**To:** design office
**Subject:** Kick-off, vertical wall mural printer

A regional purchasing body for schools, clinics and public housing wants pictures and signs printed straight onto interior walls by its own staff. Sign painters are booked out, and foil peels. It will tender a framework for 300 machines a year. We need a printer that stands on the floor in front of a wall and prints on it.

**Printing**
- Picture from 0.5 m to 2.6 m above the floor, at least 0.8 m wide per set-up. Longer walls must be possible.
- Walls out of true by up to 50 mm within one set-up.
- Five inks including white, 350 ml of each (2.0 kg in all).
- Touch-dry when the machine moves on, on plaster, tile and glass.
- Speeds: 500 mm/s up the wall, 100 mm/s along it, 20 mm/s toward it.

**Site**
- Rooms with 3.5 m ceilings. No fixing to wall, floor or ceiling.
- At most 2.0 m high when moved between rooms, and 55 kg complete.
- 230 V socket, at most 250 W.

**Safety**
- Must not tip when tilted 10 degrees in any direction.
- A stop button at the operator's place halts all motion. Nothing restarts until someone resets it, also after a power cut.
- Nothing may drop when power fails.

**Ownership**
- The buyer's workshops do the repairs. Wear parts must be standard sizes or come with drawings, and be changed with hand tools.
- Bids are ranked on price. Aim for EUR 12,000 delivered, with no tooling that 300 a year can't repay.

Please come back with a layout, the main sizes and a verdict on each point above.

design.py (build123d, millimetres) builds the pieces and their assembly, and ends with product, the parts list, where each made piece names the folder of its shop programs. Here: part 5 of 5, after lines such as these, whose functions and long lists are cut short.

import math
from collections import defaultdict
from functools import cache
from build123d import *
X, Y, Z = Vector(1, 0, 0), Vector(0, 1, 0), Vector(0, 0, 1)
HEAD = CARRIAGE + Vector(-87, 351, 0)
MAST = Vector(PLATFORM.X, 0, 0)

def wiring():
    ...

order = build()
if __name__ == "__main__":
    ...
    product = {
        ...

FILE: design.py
        "drives": [
            # 1.2 N m x 5 on a radius of 11.5 would give 470 N; the driver's current is set lower, to spare the 6 mm belt
            {"joint": "travel", "by": ["Travel motor-1", "Travel motor shaft-1"], "rated": 120, "peak": 200, "speed": 100},
            # 0.64 N m x 3 on a radius of 15.9; carriage, full tanks and chain weigh 86 N, friction adds 10, 2 m/s2 at a stroke's start 18, and the brake holds 245. The speed is for the way up; it comes down at 200
            {"joint": "lift", "by": ["Lift motor-1", "Lift motor shaft-1"], "rated": 115, "peak": 340, "speed": 500, "brake": True},
            # 100 N at the motor's 1 A; its driver is set to 0.25 A, to save power
            {"joint": "reach", "by": ["Reach motor-1", "Lead screw-1"], "rated": 25, "peak": 25, "speed": 20},
        ],
        "tools": [{"on": "Print head-1", "at": list(MAST + HEAD + Y), "payload_kg": 2.0}],  # the payload is the ink, 5 x 350 ml, which rides in the carriage's tanks
        # Mains, 230 V 1.1 A: inlet with 4 A fuse > switch > both supplies and the outlet for the computer's class II adapter (12 V 3 A).
        # Earth > studs of the cabinet and its lid, both supplies and the outlet. Outside the cabinet only the adapter's lead carries mains.
        # 48 V 4.2 A, drive supply > stop board J1: through a fuse, an inrush limiter and both poles of K1 in series to J4 > 6-pin plug > both drivers;
        #   through another fuse, unswitched, to J5 > 4-pin plug > chain > terminal strip > head board.
        # 24 V 6.3 A, control supply > main board, both fans and stop board J2: through K2 to J5 (UV lamp and reach motor) and to K3; unswitched to J5 (carriage logic).
        # Stop button and reset button > 3-pin plug > J3. The stop drops K1 and K2, which cut all three drives and the lamp and let the brake close.
        #   K2 holds itself, so after a stop or a loss of mains nothing starts until reset is pressed. J6 tells the main board the state of both cut rails.
        # Lift brake: K3 feeds it only while K2 is in and the lift driver's release output is on, which it is once the servo holds the load, and not on an alarm.
        # Lift motor (0.75 mm2), its brake and its encoder > lift driver's terminals, one lead each. Travel motor (0.75 mm2) and its encoder > travel driver, one lead each.
        # Step, direction, enable and alarm of both drivers, and the lift's encoder output, which times the drops > 10-pin plug > main board.
        # Home switches of lift and travel > 7-pin plug > main board, which homes each axis and then keeps it within its range.
        # Print data > 8-pin plug > chain > head board > ribbons > heads; USB > 5-pin plug > computer.
        # Terminal strip > UV lamp (with its enable core from the head board), stirrer, and the wall-following board (J1: 24 V 0.3 A unswitched, 0.25 A switched).
        # Wall-following board: reach motor J2 (A4988), wall sensors J3 and J4, home switch J5, laser J7 (JST XH); jog buttons J6 (JST PH, so that it takes no sensor's lead).
        #   J9 > head board > data lead > main board: a serial line, by which the head is drawn back for every return and step, and a line that must be low for lift and travel to run.
        #   It opens when a sensor finds the wall too near or the reach is at its end. The wall is traced once with the head drawn back, and strips are printed upward, the lamp trailing.
        "cables": wiring(),
        "order": order,
        "show": [
            {"move": {"reach": 30}, "seconds": 0.4},
            {"move": {"lift": 1800}, "seconds": 1.3},
            {"move": {"reach": -10}, "seconds": 0.4},
            {"move": {"lift": 0, "travel": 550}, "seconds": 1.4},
            {"move": {"reach": 30}, "seconds": 0.4},
            {"move": {"lift": 1800}, "seconds": 1.3},
            {"move": {"reach": -10}, "seconds": 0.4},
            {"move": {"lift": 0, "travel": 520}, "seconds": 1},
        ],
        "spec": {"grams": 50000, "volts": 230, "watts": 250},
    }
